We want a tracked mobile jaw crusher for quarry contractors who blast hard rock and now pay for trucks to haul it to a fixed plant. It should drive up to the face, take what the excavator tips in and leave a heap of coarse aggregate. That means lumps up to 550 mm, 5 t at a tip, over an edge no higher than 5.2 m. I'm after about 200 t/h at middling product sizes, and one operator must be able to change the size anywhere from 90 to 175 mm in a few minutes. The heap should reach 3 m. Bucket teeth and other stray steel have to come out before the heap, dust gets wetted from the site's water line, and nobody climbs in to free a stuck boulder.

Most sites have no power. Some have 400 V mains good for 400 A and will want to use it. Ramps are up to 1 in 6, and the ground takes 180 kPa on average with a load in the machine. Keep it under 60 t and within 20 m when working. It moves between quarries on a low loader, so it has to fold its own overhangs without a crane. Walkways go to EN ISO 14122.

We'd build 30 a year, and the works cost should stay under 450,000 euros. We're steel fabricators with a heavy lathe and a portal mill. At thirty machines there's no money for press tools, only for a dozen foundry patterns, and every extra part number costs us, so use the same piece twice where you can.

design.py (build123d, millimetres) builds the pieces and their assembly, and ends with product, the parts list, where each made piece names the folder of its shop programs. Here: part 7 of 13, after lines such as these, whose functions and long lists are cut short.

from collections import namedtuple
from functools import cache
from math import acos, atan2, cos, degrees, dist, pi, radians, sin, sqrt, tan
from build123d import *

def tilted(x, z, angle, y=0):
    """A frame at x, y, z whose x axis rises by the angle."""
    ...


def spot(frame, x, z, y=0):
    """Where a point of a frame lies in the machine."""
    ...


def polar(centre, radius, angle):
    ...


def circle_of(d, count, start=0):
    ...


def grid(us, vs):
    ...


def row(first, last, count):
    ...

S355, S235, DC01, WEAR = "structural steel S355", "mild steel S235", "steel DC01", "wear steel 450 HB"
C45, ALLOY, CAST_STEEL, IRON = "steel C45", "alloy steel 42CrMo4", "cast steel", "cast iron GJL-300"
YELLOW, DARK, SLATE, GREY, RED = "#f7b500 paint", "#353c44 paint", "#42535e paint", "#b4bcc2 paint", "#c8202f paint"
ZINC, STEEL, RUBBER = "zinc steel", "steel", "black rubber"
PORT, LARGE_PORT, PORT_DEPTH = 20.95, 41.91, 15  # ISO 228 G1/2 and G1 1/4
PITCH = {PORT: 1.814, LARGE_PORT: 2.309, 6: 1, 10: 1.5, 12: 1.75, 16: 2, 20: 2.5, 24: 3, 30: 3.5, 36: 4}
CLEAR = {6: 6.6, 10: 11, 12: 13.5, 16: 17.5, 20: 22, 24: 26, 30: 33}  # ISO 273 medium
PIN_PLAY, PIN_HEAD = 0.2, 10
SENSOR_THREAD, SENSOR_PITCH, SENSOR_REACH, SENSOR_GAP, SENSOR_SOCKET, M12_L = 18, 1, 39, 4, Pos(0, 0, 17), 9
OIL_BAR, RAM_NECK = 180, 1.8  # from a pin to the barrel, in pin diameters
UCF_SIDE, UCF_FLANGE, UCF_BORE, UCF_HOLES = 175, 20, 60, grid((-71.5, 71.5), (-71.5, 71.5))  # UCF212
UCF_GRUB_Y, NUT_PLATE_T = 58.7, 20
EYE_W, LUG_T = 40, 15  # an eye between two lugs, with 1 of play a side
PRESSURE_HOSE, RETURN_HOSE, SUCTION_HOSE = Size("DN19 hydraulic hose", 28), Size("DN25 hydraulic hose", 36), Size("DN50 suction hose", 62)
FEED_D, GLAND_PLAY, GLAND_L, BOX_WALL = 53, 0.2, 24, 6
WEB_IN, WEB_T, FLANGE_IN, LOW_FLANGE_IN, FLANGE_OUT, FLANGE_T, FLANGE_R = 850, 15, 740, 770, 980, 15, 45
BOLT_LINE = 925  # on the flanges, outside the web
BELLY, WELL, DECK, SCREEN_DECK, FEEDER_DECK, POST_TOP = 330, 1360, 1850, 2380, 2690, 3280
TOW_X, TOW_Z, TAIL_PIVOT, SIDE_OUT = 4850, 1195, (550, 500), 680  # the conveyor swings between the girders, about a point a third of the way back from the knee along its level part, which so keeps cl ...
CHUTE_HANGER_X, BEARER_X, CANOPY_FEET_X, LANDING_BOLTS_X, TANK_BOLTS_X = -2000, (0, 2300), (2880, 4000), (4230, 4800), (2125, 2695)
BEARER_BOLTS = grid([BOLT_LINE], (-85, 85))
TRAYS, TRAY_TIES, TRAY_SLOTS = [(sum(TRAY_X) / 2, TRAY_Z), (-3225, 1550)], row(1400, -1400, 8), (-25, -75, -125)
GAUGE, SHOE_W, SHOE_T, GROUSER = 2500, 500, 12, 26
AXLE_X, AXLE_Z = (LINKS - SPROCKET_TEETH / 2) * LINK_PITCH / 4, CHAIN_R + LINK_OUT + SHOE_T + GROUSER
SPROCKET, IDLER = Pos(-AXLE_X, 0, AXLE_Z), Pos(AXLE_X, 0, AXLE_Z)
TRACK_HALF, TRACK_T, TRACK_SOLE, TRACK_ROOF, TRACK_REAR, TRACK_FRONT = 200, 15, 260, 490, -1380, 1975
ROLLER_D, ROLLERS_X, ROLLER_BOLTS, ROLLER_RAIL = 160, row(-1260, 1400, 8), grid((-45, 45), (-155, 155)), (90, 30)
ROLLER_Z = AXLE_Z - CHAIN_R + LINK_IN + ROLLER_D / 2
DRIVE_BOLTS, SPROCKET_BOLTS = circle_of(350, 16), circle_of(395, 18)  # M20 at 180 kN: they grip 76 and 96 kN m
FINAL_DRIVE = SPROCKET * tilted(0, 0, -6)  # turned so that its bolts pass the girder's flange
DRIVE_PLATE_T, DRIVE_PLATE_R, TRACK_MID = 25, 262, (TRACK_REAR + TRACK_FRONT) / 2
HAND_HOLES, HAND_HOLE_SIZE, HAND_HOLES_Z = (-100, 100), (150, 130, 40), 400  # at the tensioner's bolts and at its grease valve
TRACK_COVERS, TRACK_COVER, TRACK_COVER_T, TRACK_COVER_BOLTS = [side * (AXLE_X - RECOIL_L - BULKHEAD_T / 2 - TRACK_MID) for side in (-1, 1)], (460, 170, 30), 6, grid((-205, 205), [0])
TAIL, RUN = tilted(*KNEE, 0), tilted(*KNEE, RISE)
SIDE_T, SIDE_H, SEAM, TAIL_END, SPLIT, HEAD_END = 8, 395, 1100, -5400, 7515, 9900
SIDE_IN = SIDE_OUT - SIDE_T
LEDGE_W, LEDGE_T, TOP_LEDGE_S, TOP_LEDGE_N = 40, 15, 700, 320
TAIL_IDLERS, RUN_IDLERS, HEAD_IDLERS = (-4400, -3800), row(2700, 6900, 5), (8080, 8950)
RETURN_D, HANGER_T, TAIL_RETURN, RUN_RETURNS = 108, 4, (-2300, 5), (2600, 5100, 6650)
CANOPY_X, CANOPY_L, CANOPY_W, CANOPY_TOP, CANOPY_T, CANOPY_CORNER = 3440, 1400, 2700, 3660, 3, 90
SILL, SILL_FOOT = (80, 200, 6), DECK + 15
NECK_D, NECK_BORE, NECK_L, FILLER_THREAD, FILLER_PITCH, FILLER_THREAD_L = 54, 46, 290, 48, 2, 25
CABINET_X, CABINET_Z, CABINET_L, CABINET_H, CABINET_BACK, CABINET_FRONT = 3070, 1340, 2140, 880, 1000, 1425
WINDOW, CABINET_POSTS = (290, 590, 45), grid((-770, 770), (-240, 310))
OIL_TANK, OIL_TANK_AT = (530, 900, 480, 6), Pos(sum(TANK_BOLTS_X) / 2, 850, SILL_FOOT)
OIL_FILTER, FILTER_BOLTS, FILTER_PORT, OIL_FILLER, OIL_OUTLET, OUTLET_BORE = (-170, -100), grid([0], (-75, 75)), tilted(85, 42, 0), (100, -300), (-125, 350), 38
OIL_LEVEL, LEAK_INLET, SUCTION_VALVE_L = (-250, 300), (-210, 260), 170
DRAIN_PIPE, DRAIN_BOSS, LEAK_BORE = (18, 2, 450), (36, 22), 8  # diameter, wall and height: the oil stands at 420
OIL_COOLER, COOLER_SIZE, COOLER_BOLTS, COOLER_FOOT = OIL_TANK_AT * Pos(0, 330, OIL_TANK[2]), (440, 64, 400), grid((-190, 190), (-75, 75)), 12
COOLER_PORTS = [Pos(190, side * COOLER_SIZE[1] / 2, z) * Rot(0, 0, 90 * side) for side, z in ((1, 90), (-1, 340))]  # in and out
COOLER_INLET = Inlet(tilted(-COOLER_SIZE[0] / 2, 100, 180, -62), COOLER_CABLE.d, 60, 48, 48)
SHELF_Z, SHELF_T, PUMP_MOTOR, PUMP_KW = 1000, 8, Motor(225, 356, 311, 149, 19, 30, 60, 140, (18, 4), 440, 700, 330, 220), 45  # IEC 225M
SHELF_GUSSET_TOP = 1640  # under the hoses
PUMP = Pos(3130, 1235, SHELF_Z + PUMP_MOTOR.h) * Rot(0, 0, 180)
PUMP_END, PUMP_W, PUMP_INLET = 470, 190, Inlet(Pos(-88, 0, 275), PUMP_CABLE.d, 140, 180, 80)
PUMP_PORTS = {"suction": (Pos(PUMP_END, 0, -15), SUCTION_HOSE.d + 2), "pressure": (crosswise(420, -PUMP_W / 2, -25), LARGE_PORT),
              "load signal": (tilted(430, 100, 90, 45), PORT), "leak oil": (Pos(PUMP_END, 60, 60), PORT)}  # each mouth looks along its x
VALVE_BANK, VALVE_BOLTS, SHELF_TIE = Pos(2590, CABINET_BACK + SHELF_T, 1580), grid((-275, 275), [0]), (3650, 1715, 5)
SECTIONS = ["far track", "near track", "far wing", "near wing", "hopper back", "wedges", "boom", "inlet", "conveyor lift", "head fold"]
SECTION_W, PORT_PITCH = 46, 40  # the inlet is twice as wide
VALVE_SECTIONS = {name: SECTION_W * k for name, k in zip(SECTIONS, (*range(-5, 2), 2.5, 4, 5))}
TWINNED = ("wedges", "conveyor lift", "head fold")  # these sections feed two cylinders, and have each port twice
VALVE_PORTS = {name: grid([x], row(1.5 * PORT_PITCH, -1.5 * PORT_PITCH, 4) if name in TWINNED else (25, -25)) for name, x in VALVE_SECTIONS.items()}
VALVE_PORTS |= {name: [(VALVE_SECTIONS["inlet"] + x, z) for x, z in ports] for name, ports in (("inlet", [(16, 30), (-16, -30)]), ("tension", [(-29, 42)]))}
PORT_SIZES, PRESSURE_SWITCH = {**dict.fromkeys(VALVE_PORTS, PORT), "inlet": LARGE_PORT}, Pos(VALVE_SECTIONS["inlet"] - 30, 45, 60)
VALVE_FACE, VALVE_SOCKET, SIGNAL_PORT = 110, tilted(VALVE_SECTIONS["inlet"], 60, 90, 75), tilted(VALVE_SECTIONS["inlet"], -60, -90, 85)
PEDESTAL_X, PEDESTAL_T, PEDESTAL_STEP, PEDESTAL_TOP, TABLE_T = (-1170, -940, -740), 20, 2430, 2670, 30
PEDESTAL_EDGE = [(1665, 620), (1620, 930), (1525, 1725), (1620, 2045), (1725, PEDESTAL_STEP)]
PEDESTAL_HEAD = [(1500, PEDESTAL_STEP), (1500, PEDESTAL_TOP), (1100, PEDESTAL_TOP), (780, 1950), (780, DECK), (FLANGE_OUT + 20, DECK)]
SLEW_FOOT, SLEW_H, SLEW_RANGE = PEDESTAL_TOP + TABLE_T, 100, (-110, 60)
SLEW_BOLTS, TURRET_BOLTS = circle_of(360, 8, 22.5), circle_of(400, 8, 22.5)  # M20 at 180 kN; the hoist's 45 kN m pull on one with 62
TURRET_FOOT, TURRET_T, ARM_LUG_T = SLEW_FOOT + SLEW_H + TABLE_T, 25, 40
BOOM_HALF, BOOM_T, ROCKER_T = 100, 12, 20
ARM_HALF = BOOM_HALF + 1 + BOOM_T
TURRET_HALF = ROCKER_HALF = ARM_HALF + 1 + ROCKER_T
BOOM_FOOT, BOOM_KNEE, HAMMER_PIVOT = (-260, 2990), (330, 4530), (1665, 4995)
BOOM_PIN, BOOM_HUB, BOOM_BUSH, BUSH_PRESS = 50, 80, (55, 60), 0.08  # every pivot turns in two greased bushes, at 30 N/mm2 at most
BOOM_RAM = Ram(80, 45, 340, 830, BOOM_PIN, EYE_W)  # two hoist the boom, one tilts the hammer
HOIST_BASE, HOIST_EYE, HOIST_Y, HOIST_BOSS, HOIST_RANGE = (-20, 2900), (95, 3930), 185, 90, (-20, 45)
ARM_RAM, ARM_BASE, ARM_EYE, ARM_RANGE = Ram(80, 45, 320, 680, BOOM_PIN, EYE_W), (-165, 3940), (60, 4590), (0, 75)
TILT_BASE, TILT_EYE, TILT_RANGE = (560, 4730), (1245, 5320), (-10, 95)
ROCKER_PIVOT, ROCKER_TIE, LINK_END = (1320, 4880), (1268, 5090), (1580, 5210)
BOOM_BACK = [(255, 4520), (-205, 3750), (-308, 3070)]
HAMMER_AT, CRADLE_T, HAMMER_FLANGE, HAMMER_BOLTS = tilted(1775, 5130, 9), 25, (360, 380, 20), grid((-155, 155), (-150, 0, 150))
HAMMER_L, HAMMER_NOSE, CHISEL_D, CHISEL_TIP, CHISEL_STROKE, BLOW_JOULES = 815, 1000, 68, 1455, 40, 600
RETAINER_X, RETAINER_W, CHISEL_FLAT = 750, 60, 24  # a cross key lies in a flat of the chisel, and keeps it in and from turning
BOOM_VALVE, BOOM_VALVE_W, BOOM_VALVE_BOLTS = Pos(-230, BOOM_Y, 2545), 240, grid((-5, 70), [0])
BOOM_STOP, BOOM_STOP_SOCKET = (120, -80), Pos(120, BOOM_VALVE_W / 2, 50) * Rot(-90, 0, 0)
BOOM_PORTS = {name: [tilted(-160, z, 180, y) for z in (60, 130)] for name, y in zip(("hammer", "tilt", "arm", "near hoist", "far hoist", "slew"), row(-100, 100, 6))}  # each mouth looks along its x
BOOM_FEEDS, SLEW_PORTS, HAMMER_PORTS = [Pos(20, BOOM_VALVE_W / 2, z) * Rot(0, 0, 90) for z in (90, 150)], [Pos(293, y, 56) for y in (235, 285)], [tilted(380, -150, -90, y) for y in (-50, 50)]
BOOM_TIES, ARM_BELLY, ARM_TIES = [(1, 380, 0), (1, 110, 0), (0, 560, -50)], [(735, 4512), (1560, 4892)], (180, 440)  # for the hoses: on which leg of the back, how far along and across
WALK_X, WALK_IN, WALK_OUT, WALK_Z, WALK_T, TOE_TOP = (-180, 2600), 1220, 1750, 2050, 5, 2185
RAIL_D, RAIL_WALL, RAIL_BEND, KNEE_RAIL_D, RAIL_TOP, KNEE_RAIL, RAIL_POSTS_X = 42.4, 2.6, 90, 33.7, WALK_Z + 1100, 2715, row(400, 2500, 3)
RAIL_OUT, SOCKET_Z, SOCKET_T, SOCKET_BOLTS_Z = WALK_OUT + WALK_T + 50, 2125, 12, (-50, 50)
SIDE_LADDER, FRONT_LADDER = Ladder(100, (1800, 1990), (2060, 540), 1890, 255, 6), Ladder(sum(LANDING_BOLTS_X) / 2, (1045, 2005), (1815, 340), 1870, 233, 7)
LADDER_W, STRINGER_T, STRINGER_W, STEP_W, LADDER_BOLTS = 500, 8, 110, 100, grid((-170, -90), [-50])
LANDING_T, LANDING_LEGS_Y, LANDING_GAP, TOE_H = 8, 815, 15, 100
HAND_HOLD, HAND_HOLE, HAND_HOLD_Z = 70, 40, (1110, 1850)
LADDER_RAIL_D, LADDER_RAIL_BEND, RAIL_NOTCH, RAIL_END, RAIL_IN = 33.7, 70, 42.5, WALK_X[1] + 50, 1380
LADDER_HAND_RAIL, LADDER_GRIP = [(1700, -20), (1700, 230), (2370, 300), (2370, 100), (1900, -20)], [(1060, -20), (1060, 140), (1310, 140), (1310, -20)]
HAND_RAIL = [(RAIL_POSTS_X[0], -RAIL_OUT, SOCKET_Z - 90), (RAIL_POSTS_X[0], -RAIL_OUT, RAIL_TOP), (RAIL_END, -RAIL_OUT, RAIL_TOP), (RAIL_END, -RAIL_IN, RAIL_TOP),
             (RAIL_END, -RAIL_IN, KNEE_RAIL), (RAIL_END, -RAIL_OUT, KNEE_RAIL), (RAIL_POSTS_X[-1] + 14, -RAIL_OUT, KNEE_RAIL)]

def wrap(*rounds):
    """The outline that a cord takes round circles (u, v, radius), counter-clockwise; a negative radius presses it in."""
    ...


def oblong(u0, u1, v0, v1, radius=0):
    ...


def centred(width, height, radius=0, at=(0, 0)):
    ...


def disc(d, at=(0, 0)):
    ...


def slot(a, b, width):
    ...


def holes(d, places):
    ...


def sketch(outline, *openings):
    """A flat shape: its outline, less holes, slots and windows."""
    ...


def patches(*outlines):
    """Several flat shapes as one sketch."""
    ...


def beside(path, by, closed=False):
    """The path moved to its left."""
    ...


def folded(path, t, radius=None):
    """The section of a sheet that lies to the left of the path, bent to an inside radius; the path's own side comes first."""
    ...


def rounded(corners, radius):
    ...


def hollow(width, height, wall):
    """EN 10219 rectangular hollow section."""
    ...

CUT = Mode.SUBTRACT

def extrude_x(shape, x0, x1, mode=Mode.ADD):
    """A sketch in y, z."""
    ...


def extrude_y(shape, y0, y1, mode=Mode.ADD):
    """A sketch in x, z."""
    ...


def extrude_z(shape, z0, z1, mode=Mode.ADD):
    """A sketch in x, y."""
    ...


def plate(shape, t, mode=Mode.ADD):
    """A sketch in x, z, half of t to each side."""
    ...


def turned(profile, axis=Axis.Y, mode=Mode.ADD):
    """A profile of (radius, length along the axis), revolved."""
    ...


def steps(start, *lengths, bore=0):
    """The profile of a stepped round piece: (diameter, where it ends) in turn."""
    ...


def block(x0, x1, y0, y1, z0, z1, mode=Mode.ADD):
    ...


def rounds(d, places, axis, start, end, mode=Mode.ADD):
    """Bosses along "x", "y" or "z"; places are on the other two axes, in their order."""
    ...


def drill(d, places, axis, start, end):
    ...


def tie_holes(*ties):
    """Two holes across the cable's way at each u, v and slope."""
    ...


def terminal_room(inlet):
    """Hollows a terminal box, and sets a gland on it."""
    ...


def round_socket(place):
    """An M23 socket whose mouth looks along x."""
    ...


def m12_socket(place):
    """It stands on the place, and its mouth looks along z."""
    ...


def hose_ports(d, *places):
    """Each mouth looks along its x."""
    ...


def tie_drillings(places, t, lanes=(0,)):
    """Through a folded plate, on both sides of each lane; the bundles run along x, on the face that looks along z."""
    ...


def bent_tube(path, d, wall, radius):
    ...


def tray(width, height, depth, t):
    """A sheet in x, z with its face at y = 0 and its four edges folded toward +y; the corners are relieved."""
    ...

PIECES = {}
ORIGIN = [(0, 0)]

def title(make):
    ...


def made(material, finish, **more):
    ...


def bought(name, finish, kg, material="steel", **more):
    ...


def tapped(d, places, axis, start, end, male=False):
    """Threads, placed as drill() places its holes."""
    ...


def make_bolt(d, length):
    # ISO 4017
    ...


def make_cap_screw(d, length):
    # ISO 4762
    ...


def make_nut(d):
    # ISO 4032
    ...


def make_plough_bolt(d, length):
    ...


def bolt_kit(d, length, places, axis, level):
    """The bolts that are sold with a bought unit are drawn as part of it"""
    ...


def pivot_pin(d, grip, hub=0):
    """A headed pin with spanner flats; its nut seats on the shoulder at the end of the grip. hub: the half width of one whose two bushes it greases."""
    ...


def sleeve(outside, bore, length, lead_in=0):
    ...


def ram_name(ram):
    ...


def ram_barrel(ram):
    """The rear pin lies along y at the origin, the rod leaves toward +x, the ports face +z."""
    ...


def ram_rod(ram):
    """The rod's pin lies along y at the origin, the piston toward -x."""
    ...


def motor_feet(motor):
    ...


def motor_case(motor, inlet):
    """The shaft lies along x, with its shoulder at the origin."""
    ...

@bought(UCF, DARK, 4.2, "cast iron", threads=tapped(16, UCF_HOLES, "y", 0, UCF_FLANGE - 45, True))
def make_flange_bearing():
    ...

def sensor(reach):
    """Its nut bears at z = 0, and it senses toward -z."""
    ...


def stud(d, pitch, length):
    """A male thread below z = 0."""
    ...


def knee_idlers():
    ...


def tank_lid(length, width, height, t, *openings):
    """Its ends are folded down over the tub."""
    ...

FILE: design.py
@bought("capacitive oil level switch M18, PNP 24 V, plug M12, with sealing nut", "nickel", 0.065, "brass", threads=PIECES["Speed sensor"]["threads"])
def make_level_sensor():
    return sensor(SENSOR_REACH)


@made(S235, SLATE)
def make_oil_lid():
    return tank_lid(*OIL_TANK, disc(NECK_BORE, OIL_FILLER), disc(100.5, OIL_FILTER), *holes(6, [(OIL_FILTER[0] + x, OIL_FILTER[1] + y) for x, y in FILTER_BOLTS]),
                    *holes(10, [(x, OIL_COOLER.position.Y - OIL_TANK_AT.position.Y + y) for x, y in COOLER_BOLTS]))


@bought("tank-top return filter 250 l/min, 10 micron, G1 1/4", "aluminium", 3.5, "aluminium")
def make_oil_filter():
    with BuildPart() as piece:
        turned(steps(-280, (100, 0), (120, 80), (60, 95)), Axis.Z)
        extrude_z(sketch(slot(*FILTER_BOLTS, 36), *holes(CLEAR[6], FILTER_BOLTS)), 0, 5)
        with Locations(FILTER_PORT):
            rounds(60, ORIGIN, "x", -FILTER_PORT.position.X, 0)
            drill(13, circle_of(28, 6), "x", -FILTER_PORT.position.X, 0)
        hose_ports(LARGE_PORT, FILTER_PORT)
        drill(50, ORIGIN, "z", -280, 70)
    return piece.part


@bought("air-blast oil cooler 0.35 kW/K with bypass valve, fan 24 V 120 W and NTC probe, G1 1/4, with its four bolts M10x20", DARK, 17, "aluminium",
        threads=tapped(10, COOLER_BOLTS, "z", 0, COOLER_FOOT - 20, True))
def make_oil_cooler():
    # All oil returns through it; the fan blows outward
    width, depth, height = COOLER_SIZE
    middle = 30 + height / 2
    with BuildPart() as piece:
        plate(sketch(centred(width, height, 6, (0, middle)), *[centred(width - 130, 9, at=(0, middle + z)) for z in row(-170, 170, 21)]), depth)
        extrude_z(patches(*[slot(*COOLER_BOLTS[k:k + 2], 44) for k in (0, 2)]), 0, COOLER_FOOT)
        extrude_z(patches(*[centred(44, depth, at=(x, 0)) for x, _ in COOLER_BOLTS[::2]]), 0, 30)
        bolt_kit(10, 20, COOLER_BOLTS, "z", COOLER_FOOT)
        extrude_y(sketch(*[disc(d, (0, middle)) for d in (320, 310)]), -depth / 2 - 70, -depth / 2)  # cowl
        extrude_y(sketch(disc(320, (0, middle)), *[centred(2 * sqrt(150 ** 2 - z * z), 7, at=(0, middle + z)) for z in row(-132, 132, 23)]), -depth / 2 - 73, -depth / 2 - 70)  # guard
        rounds(100, [(0, middle)], "y", -depth / 2 - 120, -depth / 2 - 20)  # motor
        with Locations(COOLER_INLET.place):
            block(-66, 0, -30, 30, -30, 30)
        terminal_room(COOLER_INLET)
        hose_ports(LARGE_PORT, *COOLER_PORTS)
    return piece.part


@bought("three-piece suction ball valve DN40 with lockable lever, welding end, socket for DN50 hose", SLATE, 4)
def make_suction_valve():
    # It shuts the tank off for work on the pump, and drains it
    with BuildPart() as piece:
        turned(steps(0, (60, 40), (70, 65), (90, 125), (74, SUCTION_VALVE_L)), Axis.Z)
        rounds(20, [(0, 95)], "y", 0, 62)
        extrude_y(sketch(slot((0, 95), (0, 240), 24)), 62, 68)
        drill(OUTLET_BORE, ORIGIN, "z", 0, 70)
        hose_ports(SUCTION_HOSE.d + 2, tilted(0, SUCTION_VALVE_L, 90))
    return piece.part


@bought("weld-in tank boss G1/2 with stand pipe 18 x 2, 450 long", SLATE, 0.48, threads=tapped(PORT, ORIGIN, "z", -DRAIN_BOSS[1], PORT_DEPTH - DRAIN_BOSS[1]))
def make_drain_pipe():
    # Leak oil comes in above the level, so that the tank stays full when a hose is undone
    (d, wall, top), (boss, length) = DRAIN_PIPE, DRAIN_BOSS
    with BuildPart() as piece:
        turned(steps(-length, (boss, 0), (d, top), bore=LEAK_BORE), Axis.Z)
        drill(d - 2 * wall, ORIGIN, "z", 0, top)
        hose_ports(PORT, tilted(0, -length, -90))
    return piece.part


@made(S355, DARK)
def make_pump_shelf():
    with BuildPart() as piece:
        extrude_x(sketch(folded([(CABINET_BACK, 1760), (CABINET_BACK, SHELF_Z - SHELF_T), (1470, SHELF_Z - SHELF_T), (1470, SHELF_Z - 70)], SHELF_T)), CABINET_X - 850, CABINET_X + 850)
        drill(CLEAR[16], [(CABINET_X + x, CABINET_Z + z) for x, z in CABINET_POSTS], "y", CABINET_BACK, CABINET_BACK + SHELF_T)
        drill(10, [(VALVE_BANK.position.X + x, VALVE_BANK.position.Z) for x, _ in VALVE_BOLTS], "y", CABINET_BACK, CABINET_BACK + SHELF_T)
        drill(CLEAR[16], [tuple(spot(PUMP, along, 0, across))[:2] for along, across in motor_feet(PUMP_MOTOR)], "z", SHELF_Z - SHELF_T, SHELF_Z)
        extrude_y(patches(*tie_holes(SHELF_TIE)), CABINET_BACK, CABINET_BACK + SHELF_T, CUT)
    return piece.part


@made(S355, DARK)
def make_shelf_gusset():
    with BuildPart() as piece:
        extrude_x(sketch([(CABINET_BACK + SHELF_T, SHELF_Z, 1.5 * SHELF_T), (1440, SHELF_Z), (1440, SHELF_Z + 30), (1040, SHELF_GUSSET_TOP), (CABINET_BACK + SHELF_T, SHELF_GUSSET_TOP)]), -SHELF_T / 2, SHELF_T / 2)
    return piece.part


@bought(f"motor and pump set: {PUMP_KW} kW, 400 V, 1475 rpm, load-sensing piston pump 71 cc with power limiter, 300 bar", GREY, 390, "cast iron")
def make_pump_set():
    with BuildPart() as piece:
        add(motor_case(PUMP_MOTOR, PUMP_INLET))
        turned([(0, -25), (210, -25), (210, 0), (130, 190), (130, 210), (0, 210)], Axis.X)  # bell housing
        extrude_x(sketch(centred(PUMP_W, 200, 35)), 210, PUMP_END)
        block(230, 380, -40, 40, 100, 165)  # regulator
        for place, d in PUMP_PORTS.values():
            hose_ports(d, place)
    return piece.part


@bought(f"proportional valve bank, {len(SECTIONS) - 1} sections and a mid inlet with accumulator charging valve and pressure switch, 24 V, one 19-pin socket, main relief 300 bar, cylinder ports {OIL_BAR} bar", DARK, 54, "cast iron",
        threads=[thread for name, ports in VALVE_PORTS.items() for thread in tapped(PORT_SIZES[name], ports, "y", VALVE_FACE, VALVE_FACE - PORT_DEPTH)])
def make_main_valve_bank():
    # Each section has two ports, or four if it feeds two cylinders, and two solenoids. The crusher runs only while the switch finds pressure in the tension cylinder.
    with BuildPart() as piece:
        extrude_y(sketch(centred(580, 80, 8), *holes(CLEAR[10], VALVE_BOLTS)), 0, 12)
        for name, x in VALVE_SECTIONS.items():
            extrude_y(sketch(centred(SECTION_W * (1 + (name == "inlet")) - 1, PORT_PITCH * (3 + (name in TWINNED)), at=(x, 0))), 10, VALVE_FACE)
        rounds(38, [(x, 50) for name, x in VALVE_SECTIONS.items() if name != "inlet"], "z", -140, 140)
        round_socket(VALVE_SOCKET)
        with Locations(PRESSURE_SWITCH):
            rounds(22, ORIGIN, "z", 0, SENSOR_SOCKET.position.Z)
        m12_socket(PRESSURE_SWITCH * SENSOR_SOCKET)
        hose_ports(PORT, SIGNAL_PORT)
        for name, ports in VALVE_PORTS.items():
            drill(PORT_SIZES[name], ports, "y", VALVE_FACE - PORT_DEPTH, VALVE_FACE)
    return piece.part


# ---- Breaker boom
SLEW_DRIVE, HAMMER = "worm slew drive 14 inch, 85 to 1, with orbital motor, 8 kN m, self-locking", f"hydraulic breaker: percussion cylinder in a box housing, {BLOW_JOULES} J, 55 l/min, 140 bar, moil {CHISEL_D}, with its six bolts M20x50"


@made(S355, DARK)
def make_pedestal_leg():
    # It stands on the girder, and reaches round the track to its frame.
    side = GAUGE / 2 + TRACK_HALF + TRACK_T
    with BuildPart() as piece:
        plate(sketch([(side, 300), (1600, 300, 60), *rounded(PEDESTAL_EDGE[:-1], 200), PEDESTAL_EDGE[-1], *PEDESTAL_HEAD, (1250, 1700, 200), (1400, 920, 60), (1525, 860, 30), (1525, 580, 30), (side, 520)]), PEDESTAL_T)
    return piece.part


@made(S355, DARK)
def make_pedestal_cheek():
    with BuildPart() as piece:
        plate(sketch([(1200, 1900, 100), (1400, 2150, 100), *PEDESTAL_HEAD]), PEDESTAL_T)
    return piece.part


@made(S355, DARK)
def make_pedestal_web():
    with BuildPart() as piece:
        plate(sketch(folded([(out - 50, z - 5) for out, z in PEDESTAL_EDGE[:-1]], 10)), PEDESTAL_X[1] - PEDESTAL_X[0] - PEDESTAL_T)
    return piece.part


@made(S355, DARK)
def make_pedestal_face():
    (low, z0), (high, z1) = PEDESTAL_EDGE[-2:]
    with BuildPart() as piece:
        plate(sketch(folded([(low - 100, z0), (low, z0), (high - 3, z1 - 5)], 10)), PEDESTAL_X[1] - PEDESTAL_X[0] - PEDESTAL_T)
    return piece.part


@made(S235, RED)
def make_pedestal_cap():
    # The boom's hoses slide over it as the turret slews.
    with BuildPart() as piece:
        tray(370, 260, 55, 5)
    return piece.part


@made(S355, DARK)
def make_pedestal_table():
    with BuildPart() as piece:
        extrude_z(sketch(centred(500, 480, 40), disc(120, (-90, 0)), *holes(CLEAR[20], SLEW_BOLTS)), PEDESTAL_TOP, SLEW_FOOT)
    return piece.part


@bought(SLEW_DRIVE, RED, 55, "cast iron", threads=tapped(20, SLEW_BOLTS, "z", 0, 50))
def make_slew_housing():
    with BuildPart() as piece:
        turned(steps(0, (480, 70), (300, SLEW_H - 5), bore=260), Axis.Z)
        turned(steps(-170, (110, 170), (80, 200), (95, 330)), Axis((245, 0, 56), (0, 1, 0)))  # worm and motor
        turned(steps(70, (442, 2 * SLEW_H), bore=300), Axis.Z, CUT)
        block(0, 400, -200, 400, SLEW_H - 5, 2 * SLEW_H, CUT)
        drill(20, SLEW_BOLTS, "z", 0, 50)
        hose_ports(PORT, *SLEW_PORTS)
    return piece.part


@bought(SLEW_DRIVE, DARK, 19, threads=tapped(20, TURRET_BOLTS, "z", SLEW_H, SLEW_H - 28))
def make_slew_ring():
    with BuildPart() as piece:
        turned(steps(70.1, (440, SLEW_H), bore=300.2), Axis.Z)
        drill(20, TURRET_BOLTS, "z", SLEW_H - 28, SLEW_H)
    return piece.part


@made(S355, DARK)
def make_turret_base():
    with BuildPart() as piece:
        extrude_z(sketch(wrap((0, 0, 235), (-370, 120, 30), (-370, -120, 30)), disc(150), *holes(CLEAR[20], TURRET_BOLTS)), TURRET_FOOT - TABLE_T, TURRET_FOOT)
    return piece.part


@made(S355, DARK)
def make_turret_cheek():
    with BuildPart() as piece:
        plate(sketch([(-385, TURRET_FOOT), (165, TURRET_FOOT), (90, 3150, 80), (-250, 3400, 80), (-360, 3320, 80)], disc(BOOM_PIN, BOOM_FOOT), disc(HOIST_BOSS, HOIST_BASE)), TURRET_T)
    return piece.part


@made(S355, DARK)
def make_boom_side():
    with BuildPart() as piece:
        plate(sketch(wrap((*BOOM_FOOT, 70), (395, 4350, 65), (*BOOM_KNEE, 70), (-150, 3725, 70)), *holes(BOOM_HUB, [BOOM_FOOT, BOOM_KNEE]), disc(HOIST_BOSS, HOIST_EYE)), BOOM_T)
    return piece.part


def boom_ties():
    """On the boom's back, with x the way that the hoses run."""
    return [aimed(HOME, BOOM_BACK[leg], *BOOM_BACK[leg:leg + 2], across) * Pos(along, 0, 0) * Rot(0, 180, 0) for leg, along, across in BOOM_TIES]


def arm_ties():
    return [aimed(HOME, ARM_BELLY[0], *ARM_BELLY) * Pos(along, 0, 0) * Rot(180, 0, 0) for along in ARM_TIES]


@made(S355, DARK)
def make_boom_back():
    with BuildPart() as piece:
        plate(sketch(folded(BOOM_BACK, 10, 100)), 2 * (BOOM_HALF - BOOM_T))
        tie_drillings(boom_ties(), 10)
    return piece.part


@made(S355, DARK)
def make_boom_belly():
    with BuildPart() as piece:
        plate(sketch(folded([(-160, 3055), (428, 4285)], 10)), 2 * (BOOM_HALF - BOOM_T))
    return piece.part


@made(S355, DARK)
def make_boom_boss():
    # It runs through both plates of the boom, or of the turret, and takes the bending of the two overhung hoist cylinders
    return sleeve(HOIST_BOSS, BOOM_PIN, 2 * HOIST_Y - EYE_W - 2)


@made(S355, DARK)
def make_arm_ram_lug():
    (x1, z1), (x0, z0) = BOOM_BACK[:2]
    with BuildPart() as piece:
        plate(sketch(wrap((*ARM_BASE, 55), *[(x, z0 + (z1 - z0) * (x - x0) / (x1 - x0), 0) for x in (-175, -70)]), disc(BOOM_PIN, ARM_BASE)), ARM_LUG_T)
    return piece.part


@made(S355, DARK)
def make_arm_side():
    with BuildPart() as piece:
        plate(sketch(wrap((*ARM_EYE, 55), (400, 4440, 100), (*HAMMER_PIVOT, 55), (*TILT_BASE, 52)),
                     disc(BOOM_PIN, BOOM_KNEE), *holes(BOOM_BUSH[0], [ARM_EYE, TILT_BASE, ROCKER_PIVOT, HAMMER_PIVOT])), BOOM_T)
    return piece.part


@made(S355, DARK)
def make_arm_core():
    with BuildPart() as piece:
        plate(sketch(folded([(1560, 5018), (1050, 4893), (700, 4660), (752, 4530)], 8, 25)), 2 * (ARM_HALF - BOOM_T))
    return piece.part


@made(S355, DARK)
def make_arm_belly():
    with BuildPart() as piece:
        plate(sketch(folded(ARM_BELLY, 8)), 2 * (ARM_HALF - BOOM_T))
        tie_drillings(arm_ties(), 8)
    return piece.part


@made(S355, DARK)
def make_eye_spacer():
    # It carries a bush.
    with BuildPart() as piece:
        turned(steps(EYE_W / 2 + 1, (BOOM_HUB, ARM_HALF - BOOM_T), bore=BOOM_BUSH[0]))
    return piece.part


@made(S355, DARK)
def make_rocker():
    spine = [polar(TILT_EYE, 55, 90), (TILT_EYE[0], 5090), polar(ROCKER_PIVOT, 55, -70)]
    sides = [[(*at, radius) for at, radius in zip(beside(spine, by), (54, 500 - by, 54))] for by in (-55, 55)]
    with BuildPart() as piece:
        plate(sketch(sides[0] + sides[1][::-1], *holes(BOOM_PIN, [TILT_EYE, ROCKER_PIVOT])), ROCKER_T)
    return piece.part


@made(S355, DARK)
def make_rocker_tie():
    return sleeve(48.3, 38.3, 2 * (ROCKER_HALF - ROCKER_T))


@made(S355, DARK)
def make_tilt_link():
    with BuildPart() as piece:
        plate(sketch(slot(TILT_EYE, LINK_END, BOOM_HUB + 10), *holes(BOOM_BUSH[0], [TILT_EYE, LINK_END])), BOOM_T)
    return piece.part


@made(S355, DARK)
def make_link_spacer():
    # The hub of the link, and of the arm's two front pivots
    return sleeve(BOOM_HUB, BOOM_BUSH[0], 2 * (ARM_HALF - BOOM_T))


@bought("wrapped bronze plain bearing bush 50 x 55 x 60, with grease pockets", "bronze", 0.21, "phosphor bronze")
def make_boom_bush():
    # ISO 3547
    return sleeve(BOOM_BUSH[0] + BUSH_PRESS, BOOM_PIN, BOOM_BUSH[1], 0.8)


@made(S355, DARK)
def make_cradle_plate():
    with BuildPart() as piece:
        extrude_x(sketch(centred(*HAMMER_FLANGE), *holes(20, HAMMER_BOLTS)), -CRADLE_T, 0)
    return piece.part


@made(S355, DARK)
def make_cradle_ear():
    root = [spot(HAMMER_AT, -CRADLE_T, z) for z in (-185, 185)]
    with BuildPart() as piece:
        plate(sketch(wrap((*LINK_END, 55), (*HAMMER_PIVOT, 55), *[(at.X, at.Z, 0) for at in root]), *holes(BOOM_PIN, [LINK_END, HAMMER_PIVOT])), ROCKER_T)
    return piece.part


@bought(HAMMER, DARK, 281, threads=tapped(20, HAMMER_BOLTS, "x", 0, CRADLE_T - 50, True))
def make_hammer():
    with BuildPart() as piece:
        extrude_x(sketch(centred(*HAMMER_FLANGE)), 0, CRADLE_T)
        bolt_kit(20, 50, HAMMER_BOLTS, "x", CRADLE_T)
        plate(sketch([(CRADLE_T, -190), (330, -150, 300), (HAMMER_L, -145, 15), (HAMMER_L, 145, 15), (330, 150, 300), (CRADLE_T, 190)]), 230)
        extrude_x(sketch(centred(150, 150, 25)), HAMMER_L, HAMMER_NOSE)
        drill(CHISEL_D + 0.2, ORIGIN, "x", HAMMER_NOSE - 300 - CHISEL_STROKE, HAMMER_NOSE)
        block(RETAINER_X, RETAINER_X + RETAINER_W, -CHISEL_D, CHISEL_D, CHISEL_FLAT + PIN_PLAY, CHISEL_D)
        hose_ports(PORT, *HAMMER_PORTS)
    return piece.part


@bought(HAMMER, "blackened steel", 19)
def make_chisel():
    with BuildPart() as piece:
        turned([(0, HAMMER_NOSE - 300), (CHISEL_D / 2, HAMMER_NOSE - 300), (CHISEL_D / 2, CHISEL_TIP - 130), (6, CHISEL_TIP), (0, CHISEL_TIP)], Axis.X)
        block(RETAINER_X, RETAINER_X + RETAINER_W + CHISEL_STROKE, -CHISEL_D, CHISEL_D, CHISEL_FLAT, CHISEL_D, CUT)
    return piece.part


@made(ALLOY, ZINC)
def make_knee_pin():
    return pivot_pin(BOOM_PIN, 2 * ARM_HALF, BOOM_HALF)


@made(ALLOY, ZINC)
def make_hoist_pin():
    return pivot_pin(BOOM_PIN, 2 * HOIST_Y + EYE_W + 1)


@made(ALLOY, ZINC)
def make_rocker_pin():
    return pivot_pin(BOOM_PIN, 2 * ROCKER_HALF, ARM_HALF)


@bought(ram_name(BOOM_RAM), GREY, 15)
def make_boom_barrel():
    return ram_barrel(BOOM_RAM)


@bought(ram_name(BOOM_RAM), "chrome", 10)
def make_boom_rod():
    return ram_rod(BOOM_RAM)


@bought(ram_name(ARM_RAM), GREY, 13)
def make_arm_barrel():
    return ram_barrel(ARM_RAM)


@bought(ram_name(ARM_RAM), "chrome", 9)
def make_arm_rod():
    return ram_rod(ARM_RAM)


@made(S355, DARK)
def make_valve_arm():
    x, z = BOOM_VALVE.position.X, BOOM_VALVE.position.Z
    with BuildPart() as piece:
        plate(sketch(folded([(PEDESTAL_X[2] + PEDESTAL_T / 2, 2230), (-400, 2230), (x + 140, z - 130), (x + 140, z), (x - 30, z)], 12)), 140)
        drill(CLEAR[12], [(x + u, v) for u, v in BOOM_VALVE_BOLTS], "z", z - 12, z)
    return piece.part


@bought(f"lever valve in a box, 5 sections, 80 l/min, {OIL_BAR} bar, with emergency stop button, 2 NC, plug M12", "#8499b0 paint", 36, threads=tapped(12, BOOM_VALVE_BOLTS, "z", 0, 15))
def make_boom_valve():
    with BuildPart() as piece:
        plate(sketch(oblong(-160, 160, 0, 200, 8)), BOOM_VALVE_W)
        turned([(0, 200), (20, 200), (20, 211), (12, 211), (12, 224), (30, 224), (30, 240, 10), (0, 240)], Axis((*BOOM_STOP, 0), (0, 0, 1)))
        m12_socket(BOOM_STOP_SOCKET)
        for x in row(-100, 100, 5):
            turned([(0, 200), (14, 200), (5, 235), (5, 330), (14, 335), (14, 370, 10), (0, 370)], Axis((x, 0, 0), (0, 0, 1)))
        drill(12, BOOM_VALVE_BOLTS, "z", 0, 15)
        hose_ports(PORT, *BOOM_FEEDS, *[port for ports in BOOM_PORTS.values() for port in ports])
    return piece.part


# ---- Walkway, landing and ladders
def on_ladder(ladder, z):
    (u1, z1), (u0, z0) = ladder.top, ladder.foot
    return (u0 + (u1 - u0) * (z - z0) / (z1 - z0), z)


def ladder_bolts(ladder):
    return [(ladder.top[0] + u, ladder.top[1] + z) for u, z in LADDER_BOLTS]


def ladder_side(ladder, held=None):
    """held: the heights between which the stringer is widened to a rail, with a row of hand holes."""
    def at(z, out):
        return (on_ladder(ladder, z)[0] + out, z)
    (u1, z1), (u0, z0), half = ladder.top, ladder.foot, STRINGER_W / 2
    gaps = [ladder.first - (k + 0.5) * ladder.pitch - 15 for k in range(ladder.steps - 1)]
    slots, rail = [slot(at(z - 45, 0), at(z + 45, 0), HAND_HOLE) for z in gaps], []
    if held:
        rail = rounded([at(held[0] - HAND_HOLD, half), at(held[0], half + HAND_HOLD), at(held[1], half + HAND_HOLD), at(held[1] + HAND_HOLD, half)], 20)
        slots += [slot(at(z - 70, half + HAND_HOLE / 2), at(z + 70, half + HAND_HOLE / 2), HAND_HOLE) for z in gaps if held[0] < z < held[1]]
    with BuildPart() as piece:
        plate(sketch([(u0 - half, z0, 10), (u0 + half, z0, 10), *rail, (u1 + half, z1, 60), (u1 - 200, z1, 10), (u1 - 200, z1 - 100, 10), (on_ladder(ladder, z1 - 100)[0] - half, z1 - 100, 20)],
                     *holes(CLEAR[12], ladder_bolts(ladder)), *slots), STRINGER_T)
    return piece.part


def beside_ladder(path):
    """The corners of a tube that lies against a stringer: (height, distance out from the stringer's middle) in turn."""
    return [(on_ladder(FRONT_LADDER, z)[0] + out, 0, z) for z, out in path]


def ladder_rail(path):
    with BuildPart() as piece:
        bent_tube(beside_ladder(path), LADDER_RAIL_D, RAIL_WALL, LADDER_RAIL_BEND)
    return piece.part


def socket_holes(x):
    drill(CLEAR[12], [(-RAIL_OUT, SOCKET_Z + z) for z in SOCKET_BOLTS_Z], "x", x - RAIL_D, x + RAIL_D)


@made(S355, DARK)
def make_bearer_foot():
    with BuildPart() as piece:
        extrude_z(sketch(oblong(800, FLANGE_OUT, -110, 110, 10), *holes(CLEAR[16], BEARER_BOLTS)), DECK, SILL_FOOT)
    return piece.part


@made(S355, DARK)
def make_walkway_bearer():
    with BuildPart() as piece:
        extrude_x(hollow(100, WALK_Z - WALK_T - SILL_FOOT, 5), 810, WALK_OUT - 30)
    return piece.part


@made(S235, ZINC)
def make_walkway_floor():
    with BuildPart() as piece:
        extrude_x(sketch(folded([(-WALK_IN, WALK_Z + 60), (-WALK_IN, WALK_Z), (-WALK_OUT, WALK_Z), (-WALK_OUT, WALK_Z - 55)], WALK_T)), *WALK_X)
        extrude_z(patches(*[slot((x, 70 - WALK_OUT), (x, -70 - WALK_IN), 18) for x in row(WALK_X[0] + 90, WALK_X[1] - 90, 27)]), WALK_Z - WALK_T, WALK_Z, CUT)  # it sheds mud
    return piece.part


@made(S235, ZINC)
def make_toe_board():
    end = WALK_X[1] + 3 * WALK_T
    with BuildPart() as piece:
        extrude_z(sketch(folded([(RAIL_POSTS_X[0] - 50, -WALK_OUT - WALK_T), (end, -WALK_OUT - WALK_T), (end, -WALK_IN)], WALK_T)), WALK_Z - 50, TOE_TOP)
    return piece.part


@made(S235, ZINC)
def make_post_socket():
    # Two stand beside each post, one upside down. With the upper bolt out, the railing folds down on the lower one.
    back = WALK_OUT + WALK_T - RAIL_OUT
    with BuildPart() as piece:
        plate(sketch([(back, -100), (100, -100, 99), (100, 100, 99), (back, 100)], *[disc(d, (0, z)) for d, z in zip((CLEAR[12], 12), SOCKET_BOLTS_Z)]), SOCKET_T)
    return piece.part


@made(S235, ZINC)
def make_hand_rail():
    with BuildPart() as piece:
        bent_tube(HAND_RAIL, RAIL_D, RAIL_WALL, RAIL_BEND)
        drill(RAIL_NOTCH, [(RAIL_POSTS_X[-1], -RAIL_OUT)], "z", KNEE_RAIL - RAIL_D, KNEE_RAIL + RAIL_D)
        socket_holes(RAIL_POSTS_X[0])
    return piece.part


@made(S235, ZINC)
def make_rail_post():
    # Its foot stays open, so that zinc and rain drain
    with BuildPart() as piece:
        turned(steps(SOCKET_Z - 90, (RAIL_D, RAIL_TOP - 10), bore=RAIL_D - 2 * RAIL_WALL), Axis((0, -RAIL_OUT, 0), (0, 0, 1)))
        drill(RAIL_NOTCH, [(-RAIL_OUT, RAIL_TOP)], "x", -RAIL_D, RAIL_D)
        socket_holes(0)
    return piece.part


@made(S235, ZINC)
def make_knee_rail():
    span = RAIL_POSTS_X[1] - RAIL_POSTS_X[0]
    with BuildPart() as piece:
        turned(steps(10, (KNEE_RAIL_D, span - 10), bore=KNEE_RAIL_D - 2 * RAIL_WALL), Axis.X)
        drill(RAIL_NOTCH, [(0, 0), (span, 0)], "z", -RAIL_D, RAIL_D)
    return piece.part


@made(S235, ZINC)
def make_ladder_lug():
    with BuildPart() as piece:
        plate(sketch(oblong(1580, WALK_OUT - 15, SIDE_LADDER.top[1] - 90, WALK_Z - WALK_T), *holes(12, ladder_bolts(SIDE_LADDER))), 12)
    return piece.part


@made(S235, ZINC)
def make_side_ladder_stringer():
    return ladder_side(SIDE_LADDER, HAND_HOLD_Z)


@made(S235, ZINC)
def make_ladder_step():
    half = STEP_W / 2
    with BuildPart() as piece:
        plate(sketch(folded([(half, -40), (half, 0), (-half, 0), (-half, -40)], 3)), LADDER_W)
        drill(14, grid((-20, 20), row(40 - LADDER_W / 2, LADDER_W / 2 - 40, 8)), "z", -3, 0)
    return piece.part


@made(S235, DARK)
def make_landing():
    # It has legs on the girders only, and leaves 470 over the belt. Between them it reaches back to the canopy, and its front is turned up as a toe plate
    half, top, foot, back = LADDER_W / 2, FRONT_LADDER.top[1], DECK + LANDING_T, CANOPY_X + CANOPY_L / 2 + LANDING_GAP - FRONT_LADDER.x
    legs = sketch(folded([(half + 58, foot), (half, foot), (half, top), (-half, top), (-half, foot), (-half - 58, foot)], LANDING_T))
    with BuildPart() as piece:
        plate(sketch(folded([(half - LANDING_T, top + TOE_H), (half - LANDING_T, top), (back, top), (back, top - 60)], LANDING_T)), 2 * (LANDING_LEGS_Y - LANDING_GAP))
        extrude_z(sketch(centred(LADDER_W - 8 * LANDING_T, 2 * LANDING_LEGS_Y)), top - LANDING_T, top)
        for side in (-1, 1):
            extrude_y(legs, side * LANDING_LEGS_Y, side * FLANGE_OUT)
        drill(CLEAR[16], grid([x - FRONT_LADDER.x for x in LANDING_BOLTS_X], (-BOLT_LINE, BOLT_LINE)), "z", DECK, foot)
        drill(12, [(side * u, z) for u, z in ladder_bolts(FRONT_LADDER) for side in (-1, 1)], "x", -half, half)
        extrude_z(patches(*[slot((60 - half, y), (half - 60, y), 18) for y in row(-900, 900, 19)]), top - LANDING_T, top, CUT)
    return piece.part


@made(S235, ZINC)
def make_front_ladder_stringer():
    return ladder_side(FRONT_LADDER)


@made(S235, ZINC)
def make_ladder_hand_rail():
    return ladder_rail(LADDER_HAND_RAIL)


@made(S235, ZINC)
def make_ladder_grip():
    return ladder_rail(LADDER_GRIP)


# ---- Placing
HOME = Location()
UP, DOWN, FORE, AFT, OUT, IN = (0, 0, 1), (0, 0, -1), (1, 0, 0), (-1, 0, 0), (0, -1, 0), (0, 1, 0)  # OUT and IN as on the near side
ACROSS = (0, 1, 0)
APART = "twins come each from its own side"


def heading(frame, x, z, y=0):
    """A direction of a frame, in the machine."""
    return spot(frame, x, z, y) - frame.position


def pair(*places):
    """Each place and its like on the other side of the machine, for pieces that are symmetric about their own x-z plane."""
    def across(v):
        return (v.X, -v.Y, v.Z)
    return [both for place in places for both in (place, Plane(across(place.position), across(heading(place, 1, 0)), across(heading(place, 0, 1))).location)]


def twin(frame, y):
    """Two places, y to each side of a frame."""
    return [frame * Pos(0, -y, 0), frame * Pos(0, y, 0)]


def each_side(frames, y):
    return [place for frame in frames for place in twin(frame, y)]


def both(name):
    return [f"near {name}", f"far {name}"]


def ends(frame, y=0):
    """As twin, but with the piece's +y pointing outward on both sides."""
    return [frame * Rot(0, 0, 180) * Pos(0, y, 0), frame * Pos(0, y, 0)]


def take_ups(frame, y):
    """As ends, but with the piece's +x pointing the same way on both sides."""
    return [frame * Rot(180, 0, 0) * Pos(0, y, 0), frame * Pos(0, y, 0)]


def heads(frames, places, axis, level):
    """Places of bolts or pins whose heads look along "x", "-x", "y", ... of each frame and bear at that level."""
    turn = {"x": Rot(0, 90, 0), "-x": Rot(0, -90, 0), "y": Rot(-90, 0, 0), "-y": Rot(90, 0, 0), "z": HOME, "-z": Rot(180, 0, 0)}[axis]
    frames = frames if isinstance(frames, list) else [frames]
    return [frame * Pos(*{"x": (level, u, v), "y": (u, level, v), "z": (u, v, level)}[axis[-1]]) * turn for frame in frames for u, v in places]


def aimed(frame, at, a, b, y=0):
    """A place at a point of a frame, with its x axis along the line from a to b."""
    return frame * tilted(*at, degrees(atan2(b[1] - a[1], b[0] - a[0])), y)


def grub_screws(bearings):
    return heads(bearings, [(0, UCF_GRUB_Y)], "z", UCF_BORE / 2 + 10)


COPIES, BODIES, JOINS, SHAPES = {}, {"frame": []}, [], {}


def meet(a, b):
    """Whether two boxes come within 1 of each other."""
    return min(*(a.max - b.min), *(b.max - a.min)) > -1


@cache
def boxed_faces(copy):
    return [(face, face.bounding_box(optimal=False)) for face in copy.faces().sort_by(SortBy.AREA, reverse=True)]


def touch(a, b, room):
    """Whether a face of copy a lies on copy b, which fills that box."""
    return any(face.distance_to(other) < 1 for face, box in boxed_faces(a) if meet(box, room) for other, other_box in boxed_faces(b) if meet(box, other_box))

class Stage:
    """A stage of the assembly. It places copies, and notes their body, their joins and the way they go in."""

    def __init__(self, body="frame"):
        self.body, self.steps, self.last = body, [], []

    def put(self, make, places, way=UP, **more):
        if make not in SHAPES:
            SHAPES[make] = make()
        return self.place(title(make), SHAPES[make], places, way, **more)

    def bolts(self, d, length, places, travel=None, way="z", **more):
        PIECES[f"Bolt M{d}x{length}"] = {"bought": f"ISO4017 M{d}x{length}"}
        return self.place(f"Bolt M{d}x{length}", make_bolt(d, length), places, way, travel=travel or length + 2, **more)

    def screws(self, d, length, places, **more):
        PIECES[f"Cap screw M{d}x{length}"] = {"bought": f"ISO4762 M{d}x{length}"}
        return self.place(f"Cap screw M{d}x{length}", make_cap_screw(d, length), places, "z", **more)

    def plough_bolts(self, d, length, places):
        shape = make_plough_bolt(d, length)
        PIECES[f"Plough bolt M{d}x{length}"] = {"bought": f"countersunk plough bolt with nib, M{d} x {length}, class 10.9", "material": "steel", "finish": ZINC, "threads": stud(d, PITCH[d], length)}
        return self.place(f"Plough bolt M{d}x{length}", shape, places, "z", travel=length + 20)

    def nuts(self, d, bolts, grip, **more):
        PIECES[f"Nut M{d}"] = {"bought": f"ISO4032 M{d}"}
        return self.place(f"Nut M{d}", make_nut(d), [bolt * Pos(0, 0, -grip) * Rot(180, 0, 0) for bolt in bolts], "z", **more)

    def place(self, piece, shape, places, way, body=None, travel=None, then=None, **joins):
        """way: a direction, an axis of the piece, the words of a step, or None for a further part of the unit before it.
        then: a second move, further out.
        joins: weld="Piece, Piece" joins each copy to those copies of the pieces named that it touches."""
        places = places if isinstance(places, list) else [places]
        bodies = body if isinstance(body, list) else [body or self.body]
        copies, own, unit, self.last = [], [], self.last, []
        for k, place in enumerate(places):
            copy = shape.moved(place)
            name, box = f"{piece}-{len(COPIES.setdefault(piece, [])) + 1}", copy.bounding_box(optimal=False)
            mates = BODIES.setdefault(bodies[k * len(bodies) // len(places)], [])
            for kind, others in joins.items():
                JOINS.extend([name, other, kind] for each in others.split(", ") for other, solid, room in COPIES[each]
                             if other in mates and meet(box, room) and touch(copy, solid, room))
            if way is None:
                step = unit[k * len(unit) // len(places)]
            else:
                words = way if isinstance(way, dict) else self.way_in(("-y", "y")[k % 2] if way is APART else way, travel, then, place, box)
                step = next((step for step, same in own if same == words), None)
                if step is None:
                    own.append((step := {"put": [], **words}, words))
                    self.steps.append(step)
            step["put"].append(name)
            mates.append(name)
            COPIES[piece].append((name, copy, box))
            self.last.append(step)
            copies.append(copy)
        return copies

    @staticmethod
    def way_in(way, travel, then, place, box):
        """Unless told, a piece travels its own length."""
        def unit(way):
            if isinstance(way, str):
                way = heading(place, *{"x": (1, 0, 0), "y": (0, 0, 1), "z": (0, 1, 0)}[way[-1]]) * (-1 if "-" in way else 1)
            elif box.center().Y > 1:
                way = Vector(way) - Vector(0, 2 * Vector(way).Y, 0)
            return [round(v, 6) + 0.0 for v in Vector(way).normalized()]
        travel = travel or round(sum(abs(v) * size for v, size in zip(unit(way), box.size)) + 10, -1)
        return {"path": [[travel * v for v in unit(way)], [900 * v for v in unit(then)]]} if then else {"from": unit(way), "travel": travel}

    def aside(self, name, way=UP, travel=2500):
        """The stage built as a group, and then put in."""
        return [{"group": name, "steps": self.steps}, {"put": [f"@{name}"], **(way if isinstance(way, dict) else {"from": list(way), "travel": travel})}]


class Alike:
    """Stages that are built alike, each aside: the places are dealt out to them in turn."""

    def __init__(self, bodies=("frame", "frame")):
        self.stages = [Stage(body) for body in bodies]

    def put(self, make, places, way=UP, first=0, body=None, **more):
        return [copy for k, place in enumerate(places, first) for copy in self.stages[k % len(self.stages)].put(make, place, way, body=body and body[k], **more)]

    def bolts(self, d, length, places):
        return [copy for k, stage in enumerate(self.stages) for copy in stage.bolts(d, length, places[k::len(self.stages)])]

    def aside(self, names, ways):
        return [step for stage, name, way in zip(self.stages, names, ways) for step in stage.aside(name, way)]


def hinge(name, on, at, axis=ACROSS, swing=None, **more):
    """A joint, and the body that it moves, have one name."""
    return {"name": name, "type": "hinge", "on": on, "moves": name, "at": list(at), "axis": list(axis), **({"range": list(swing)} if swing else {}), **more}


def slide(name, on, at, axis, travel, **more):
    return {**hinge(name, on, at, axis, travel, **more), "type": "slide"}


def drive(joint, case, output, rated, peak, speed, brake=False):
    return {"joint": joint, "by": [case, output], "rated": round(rated), "peak": round(peak), "speed": round(speed, 1), "brake": brake}


def lever(pivot, a, b):
    """Metres from a pivot to the line through a and b."""
    return abs((b[0] - a[0]) * (pivot[1] - a[1]) - (b[1] - a[1]) * (pivot[0] - a[0])) / dist(a, b) / 1000


def push(ram):
    """Newtons at the working pressure."""
    return OIL_BAR / 10 * pi * ram.bore ** 2 / 4


def pull(ram):
    return OIL_BAR / 10 * pi * (ram.bore ** 2 - ram.rod ** 2) / 4


# ---- Wiring
Stop = namedtuple("Stop", "name words at way off", defaults=[Vector()])  # an end or a hold; off: the side of its piece that a tied bundle lies on
PLUG_L = {"fitting": 0, "ring": 40, "ferrule": 5, "M12": 40, "M23": 64, "pluggable": 10}
IN_CHASSIS = ("Girder web", "Hose tray", "Guide bar")
LAID, CONNECTED, RIGGED = "Gallows front-2", "Hanger chain-1", "Rocker pin-2"  # lines are tied into the bare chassis, and connected once all units stand; the boom's hoses come last
SLACK, FORK_SLACK = 1.002, 1.02  # hoses that fan out from a fork to their ports are cut longer
EARTH_BOLT = "Bolt M16x30-44"  # of the cabinet's upper front post
BY_HAND, IN_DUCT = {"dressed": True}, {"dressed": True, "in": "Wiring duct-1"}


def terminals(name, copy, place, by="ferrule", **more):
    """The wires leave along the place's x, and stand side by side along its y."""
    way = heading(place, 1, 0)
    words = {"on": copy, "by": by, "at": list(place.position), "out": list(way), "row": list(heading(place, 0, 0, 1)), "after": CONNECTED, **more}
    return Stop(name, words, place.position + way * PLUG_L[by.split()[0]], way)


def fitting(name, copy, mouth, depth=PORT_DEPTH, after=CONNECTED):
    """A hose is screwed into a port whose mouth looks along x."""
    return terminals(name, copy, mouth * Pos(-depth, 0, 0), "fitting", after=after)


def plugged(name, copy, socket, pins, after=CONNECTED):
    return terminals(name, copy, socket * tilted(0, M12_L, 90), f"M12 {pins}", after=after, keyed="label")


def fork(at, way):
    """Where single hoses are gathered into a bundle."""
    return Stop("fork", {}, Vector(at), Vector(way).normalized())


def gland(name, copy, place):
    """The cable goes through along the place's x."""
    return Stop(f"{name} gland", {"by": copy, "after": CONNECTED}, place.position, heading(place, 1, 0))


def tie(copy, place, after=CONNECTED):
    """The cable runs along the place's x, on the face that looks along its z."""
    words = {"tie": copy, "after": LAID if copy.startswith(IN_CHASSIS) else after}
    return Stop("tie {} {} {}".format(*map(round, place.position)), words, place.position, heading(place, 1, 0), heading(place, 0, 1))


def into_box(name, copy, place, inlet):
    """Through a unit's gland to the terminals on the far wall of its box."""
    mouth = place * inlet.place
    return gland(name, copy, mouth * tilted((GLAND_L - BOX_WALL) / 2, 0, 180)), terminals(name, copy, mouth * Pos(-inlet.depth, 0, 0), pitch=round(0.8 * inlet.d))


def phases(name, amps):
    return [*[(f"{name} L{k}", colour, amps) for k, colour in enumerate(("brown", "black", "grey"), 1)], ("PE", "green-yellow", 0)]


def signals(amps, *nets):
    return [(net, "blue", amps) for net in nets]


def harness(name, *lines):
    """Each line is a size, its cores and its route: ends and holds, and between them the points that it passes and the words of that run."""
    ends, holds, runs, wires, cables = {}, {}, {}, [], []

    def centre(stop):
        sizes = [size.d for size, _, route in lines if stop.name in [each.name for each in route if isinstance(each, Stop)]]
        return stop.at + stop.off * (0.3 + (0.6 if len(sizes) > 1 else 0.5) * sqrt(sum(d * d for d in sizes)))

    for size, cores, route in lines:
        first, last, marks = route[0].name, route[-1].name, [k for k, each in enumerate(route) if isinstance(each, Stop)]
        if size.kind.endswith(("cable", "hose")):
            cables.append({"kind": size.kind, "d": size.d, "from": first, "to": last, "cores": [[net, str(pin), str(pin), *more] for pin, (net, *more) in enumerate(cores, 1)]})
        else:
            wires += [[net, f"{first}.{pin}", f"{last}.{pin}", f"{size.kind} {colour}", amps] for pin, (net, colour, amps) in enumerate(cores, 1)]
        ends |= {first: route[0].words, last: route[-1].words}
        holds |= {route[k].name: {**route[k].words, "at": list(centre(route[k])), "along": list(route[k].way)} for k in marks[1:-1]}
        for start, stop in zip(marks, marks[1:]):
            a, *between, b = route[start:stop + 1]
            words, points = next((each for each in between if isinstance(each, dict)), {}), [Vector(each) for each in between if not isinstance(each, dict)]
            length = 0
            if "dressed" not in words:
                curve = Edge.make_spline([centre(a), *points, centre(b)], [a.way, -b.way if b is route[-1] else b.way], scale=False)
                length = round(curve.length * (FORK_SLACK if b.name == "fork" else SLACK) + 1)
                points = [curve @ part for part in row(0, 1, 3 + length // 250)[1:-1]]
            runs[a.name, b.name] = {"via": [a.name, length, *map(list, points), b.name], **({"cover": "ties"} if (a.name, b.name) in runs else words)}
    after = LAID if any(hold.get("after") == LAID for hold in holds.values()) else ends[last]["after"]
    return {"name": name, "after": after, "ends": ends, "holds": holds, "runs": list(runs.values()), "wires": wires, "cables": cables}


if __name__ == "__main__":
    chassis, tracks, grilles = Stage(), Stage(), Stage()
    flanges, low_flanges = twin(HOME, (FLANGE_IN + FLANGE_OUT) / 2), twin(HOME, (LOW_FLANGE_IN + FLANGE_OUT) / 2)
    near_track, trays = Pos(0, -GAUGE / 2, 0), [place for x, z in TRAYS for place in ends(Pos(x, 0, z), WEB_IN)]
    sprockets, near_drive, far_drive = ends(SPROCKET, GAUGE / 2), Stage(), Stage()
    final_drives = ends(FINAL_DRIVE, GAUGE / 2)
    drive_bolts = heads(final_drives[1], DRIVE_BOLTS, "-y", -TRACK_HALF - DRIVE_PLATE_T)
    chains = twin(Pos(0, 0, AXLE_Z), GAUGE / 2)
    track_rollers = pair(*[near_track * Pos(x, 0, ROLLER_Z) for x in ROLLERS_X])
    track_sides = ends(Pos(TRACK_MID, 0, 0), GAUGE / 2)
    track_covers = [side * Pos(x, TRACK_HALF + TRACK_T, HAND_HOLES_Z) for side in track_sides for x in TRACK_COVERS]

    conveyor, head, hung, gallows, magnet, slung, reel, reel_cover = Stage("conveyor"), Stage("head"), Stage("conveyor"), Stage(), Stage(), Stage(), Stage(), Stage()
    tail_drum, head_drum = Stage("tail drum"), Stage("head drum")
    tail_end, head_end, pinned, stays = Stage("conveyor"), Stage("head"), Stage(), Stage()
    side_y, ledge_y, hanger_y = SIDE_OUT - SIDE_T / 2, SIDE_IN - LEDGE_W / 2, SIDE_IN + HANGER_T
    idlers = [TAIL * Pos(s, 0, 0) for s in TAIL_IDLERS] + [TAIL * at for at in knee_idlers()] + [RUN * Pos(s, 0, 0) for s in RUN_IDLERS]
    head_idlers, returns = [RUN * Pos(s, 0, 0) for s in HEAD_IDLERS], [RUN * Pos(s, 0, 0) for s in RUN_RETURNS]
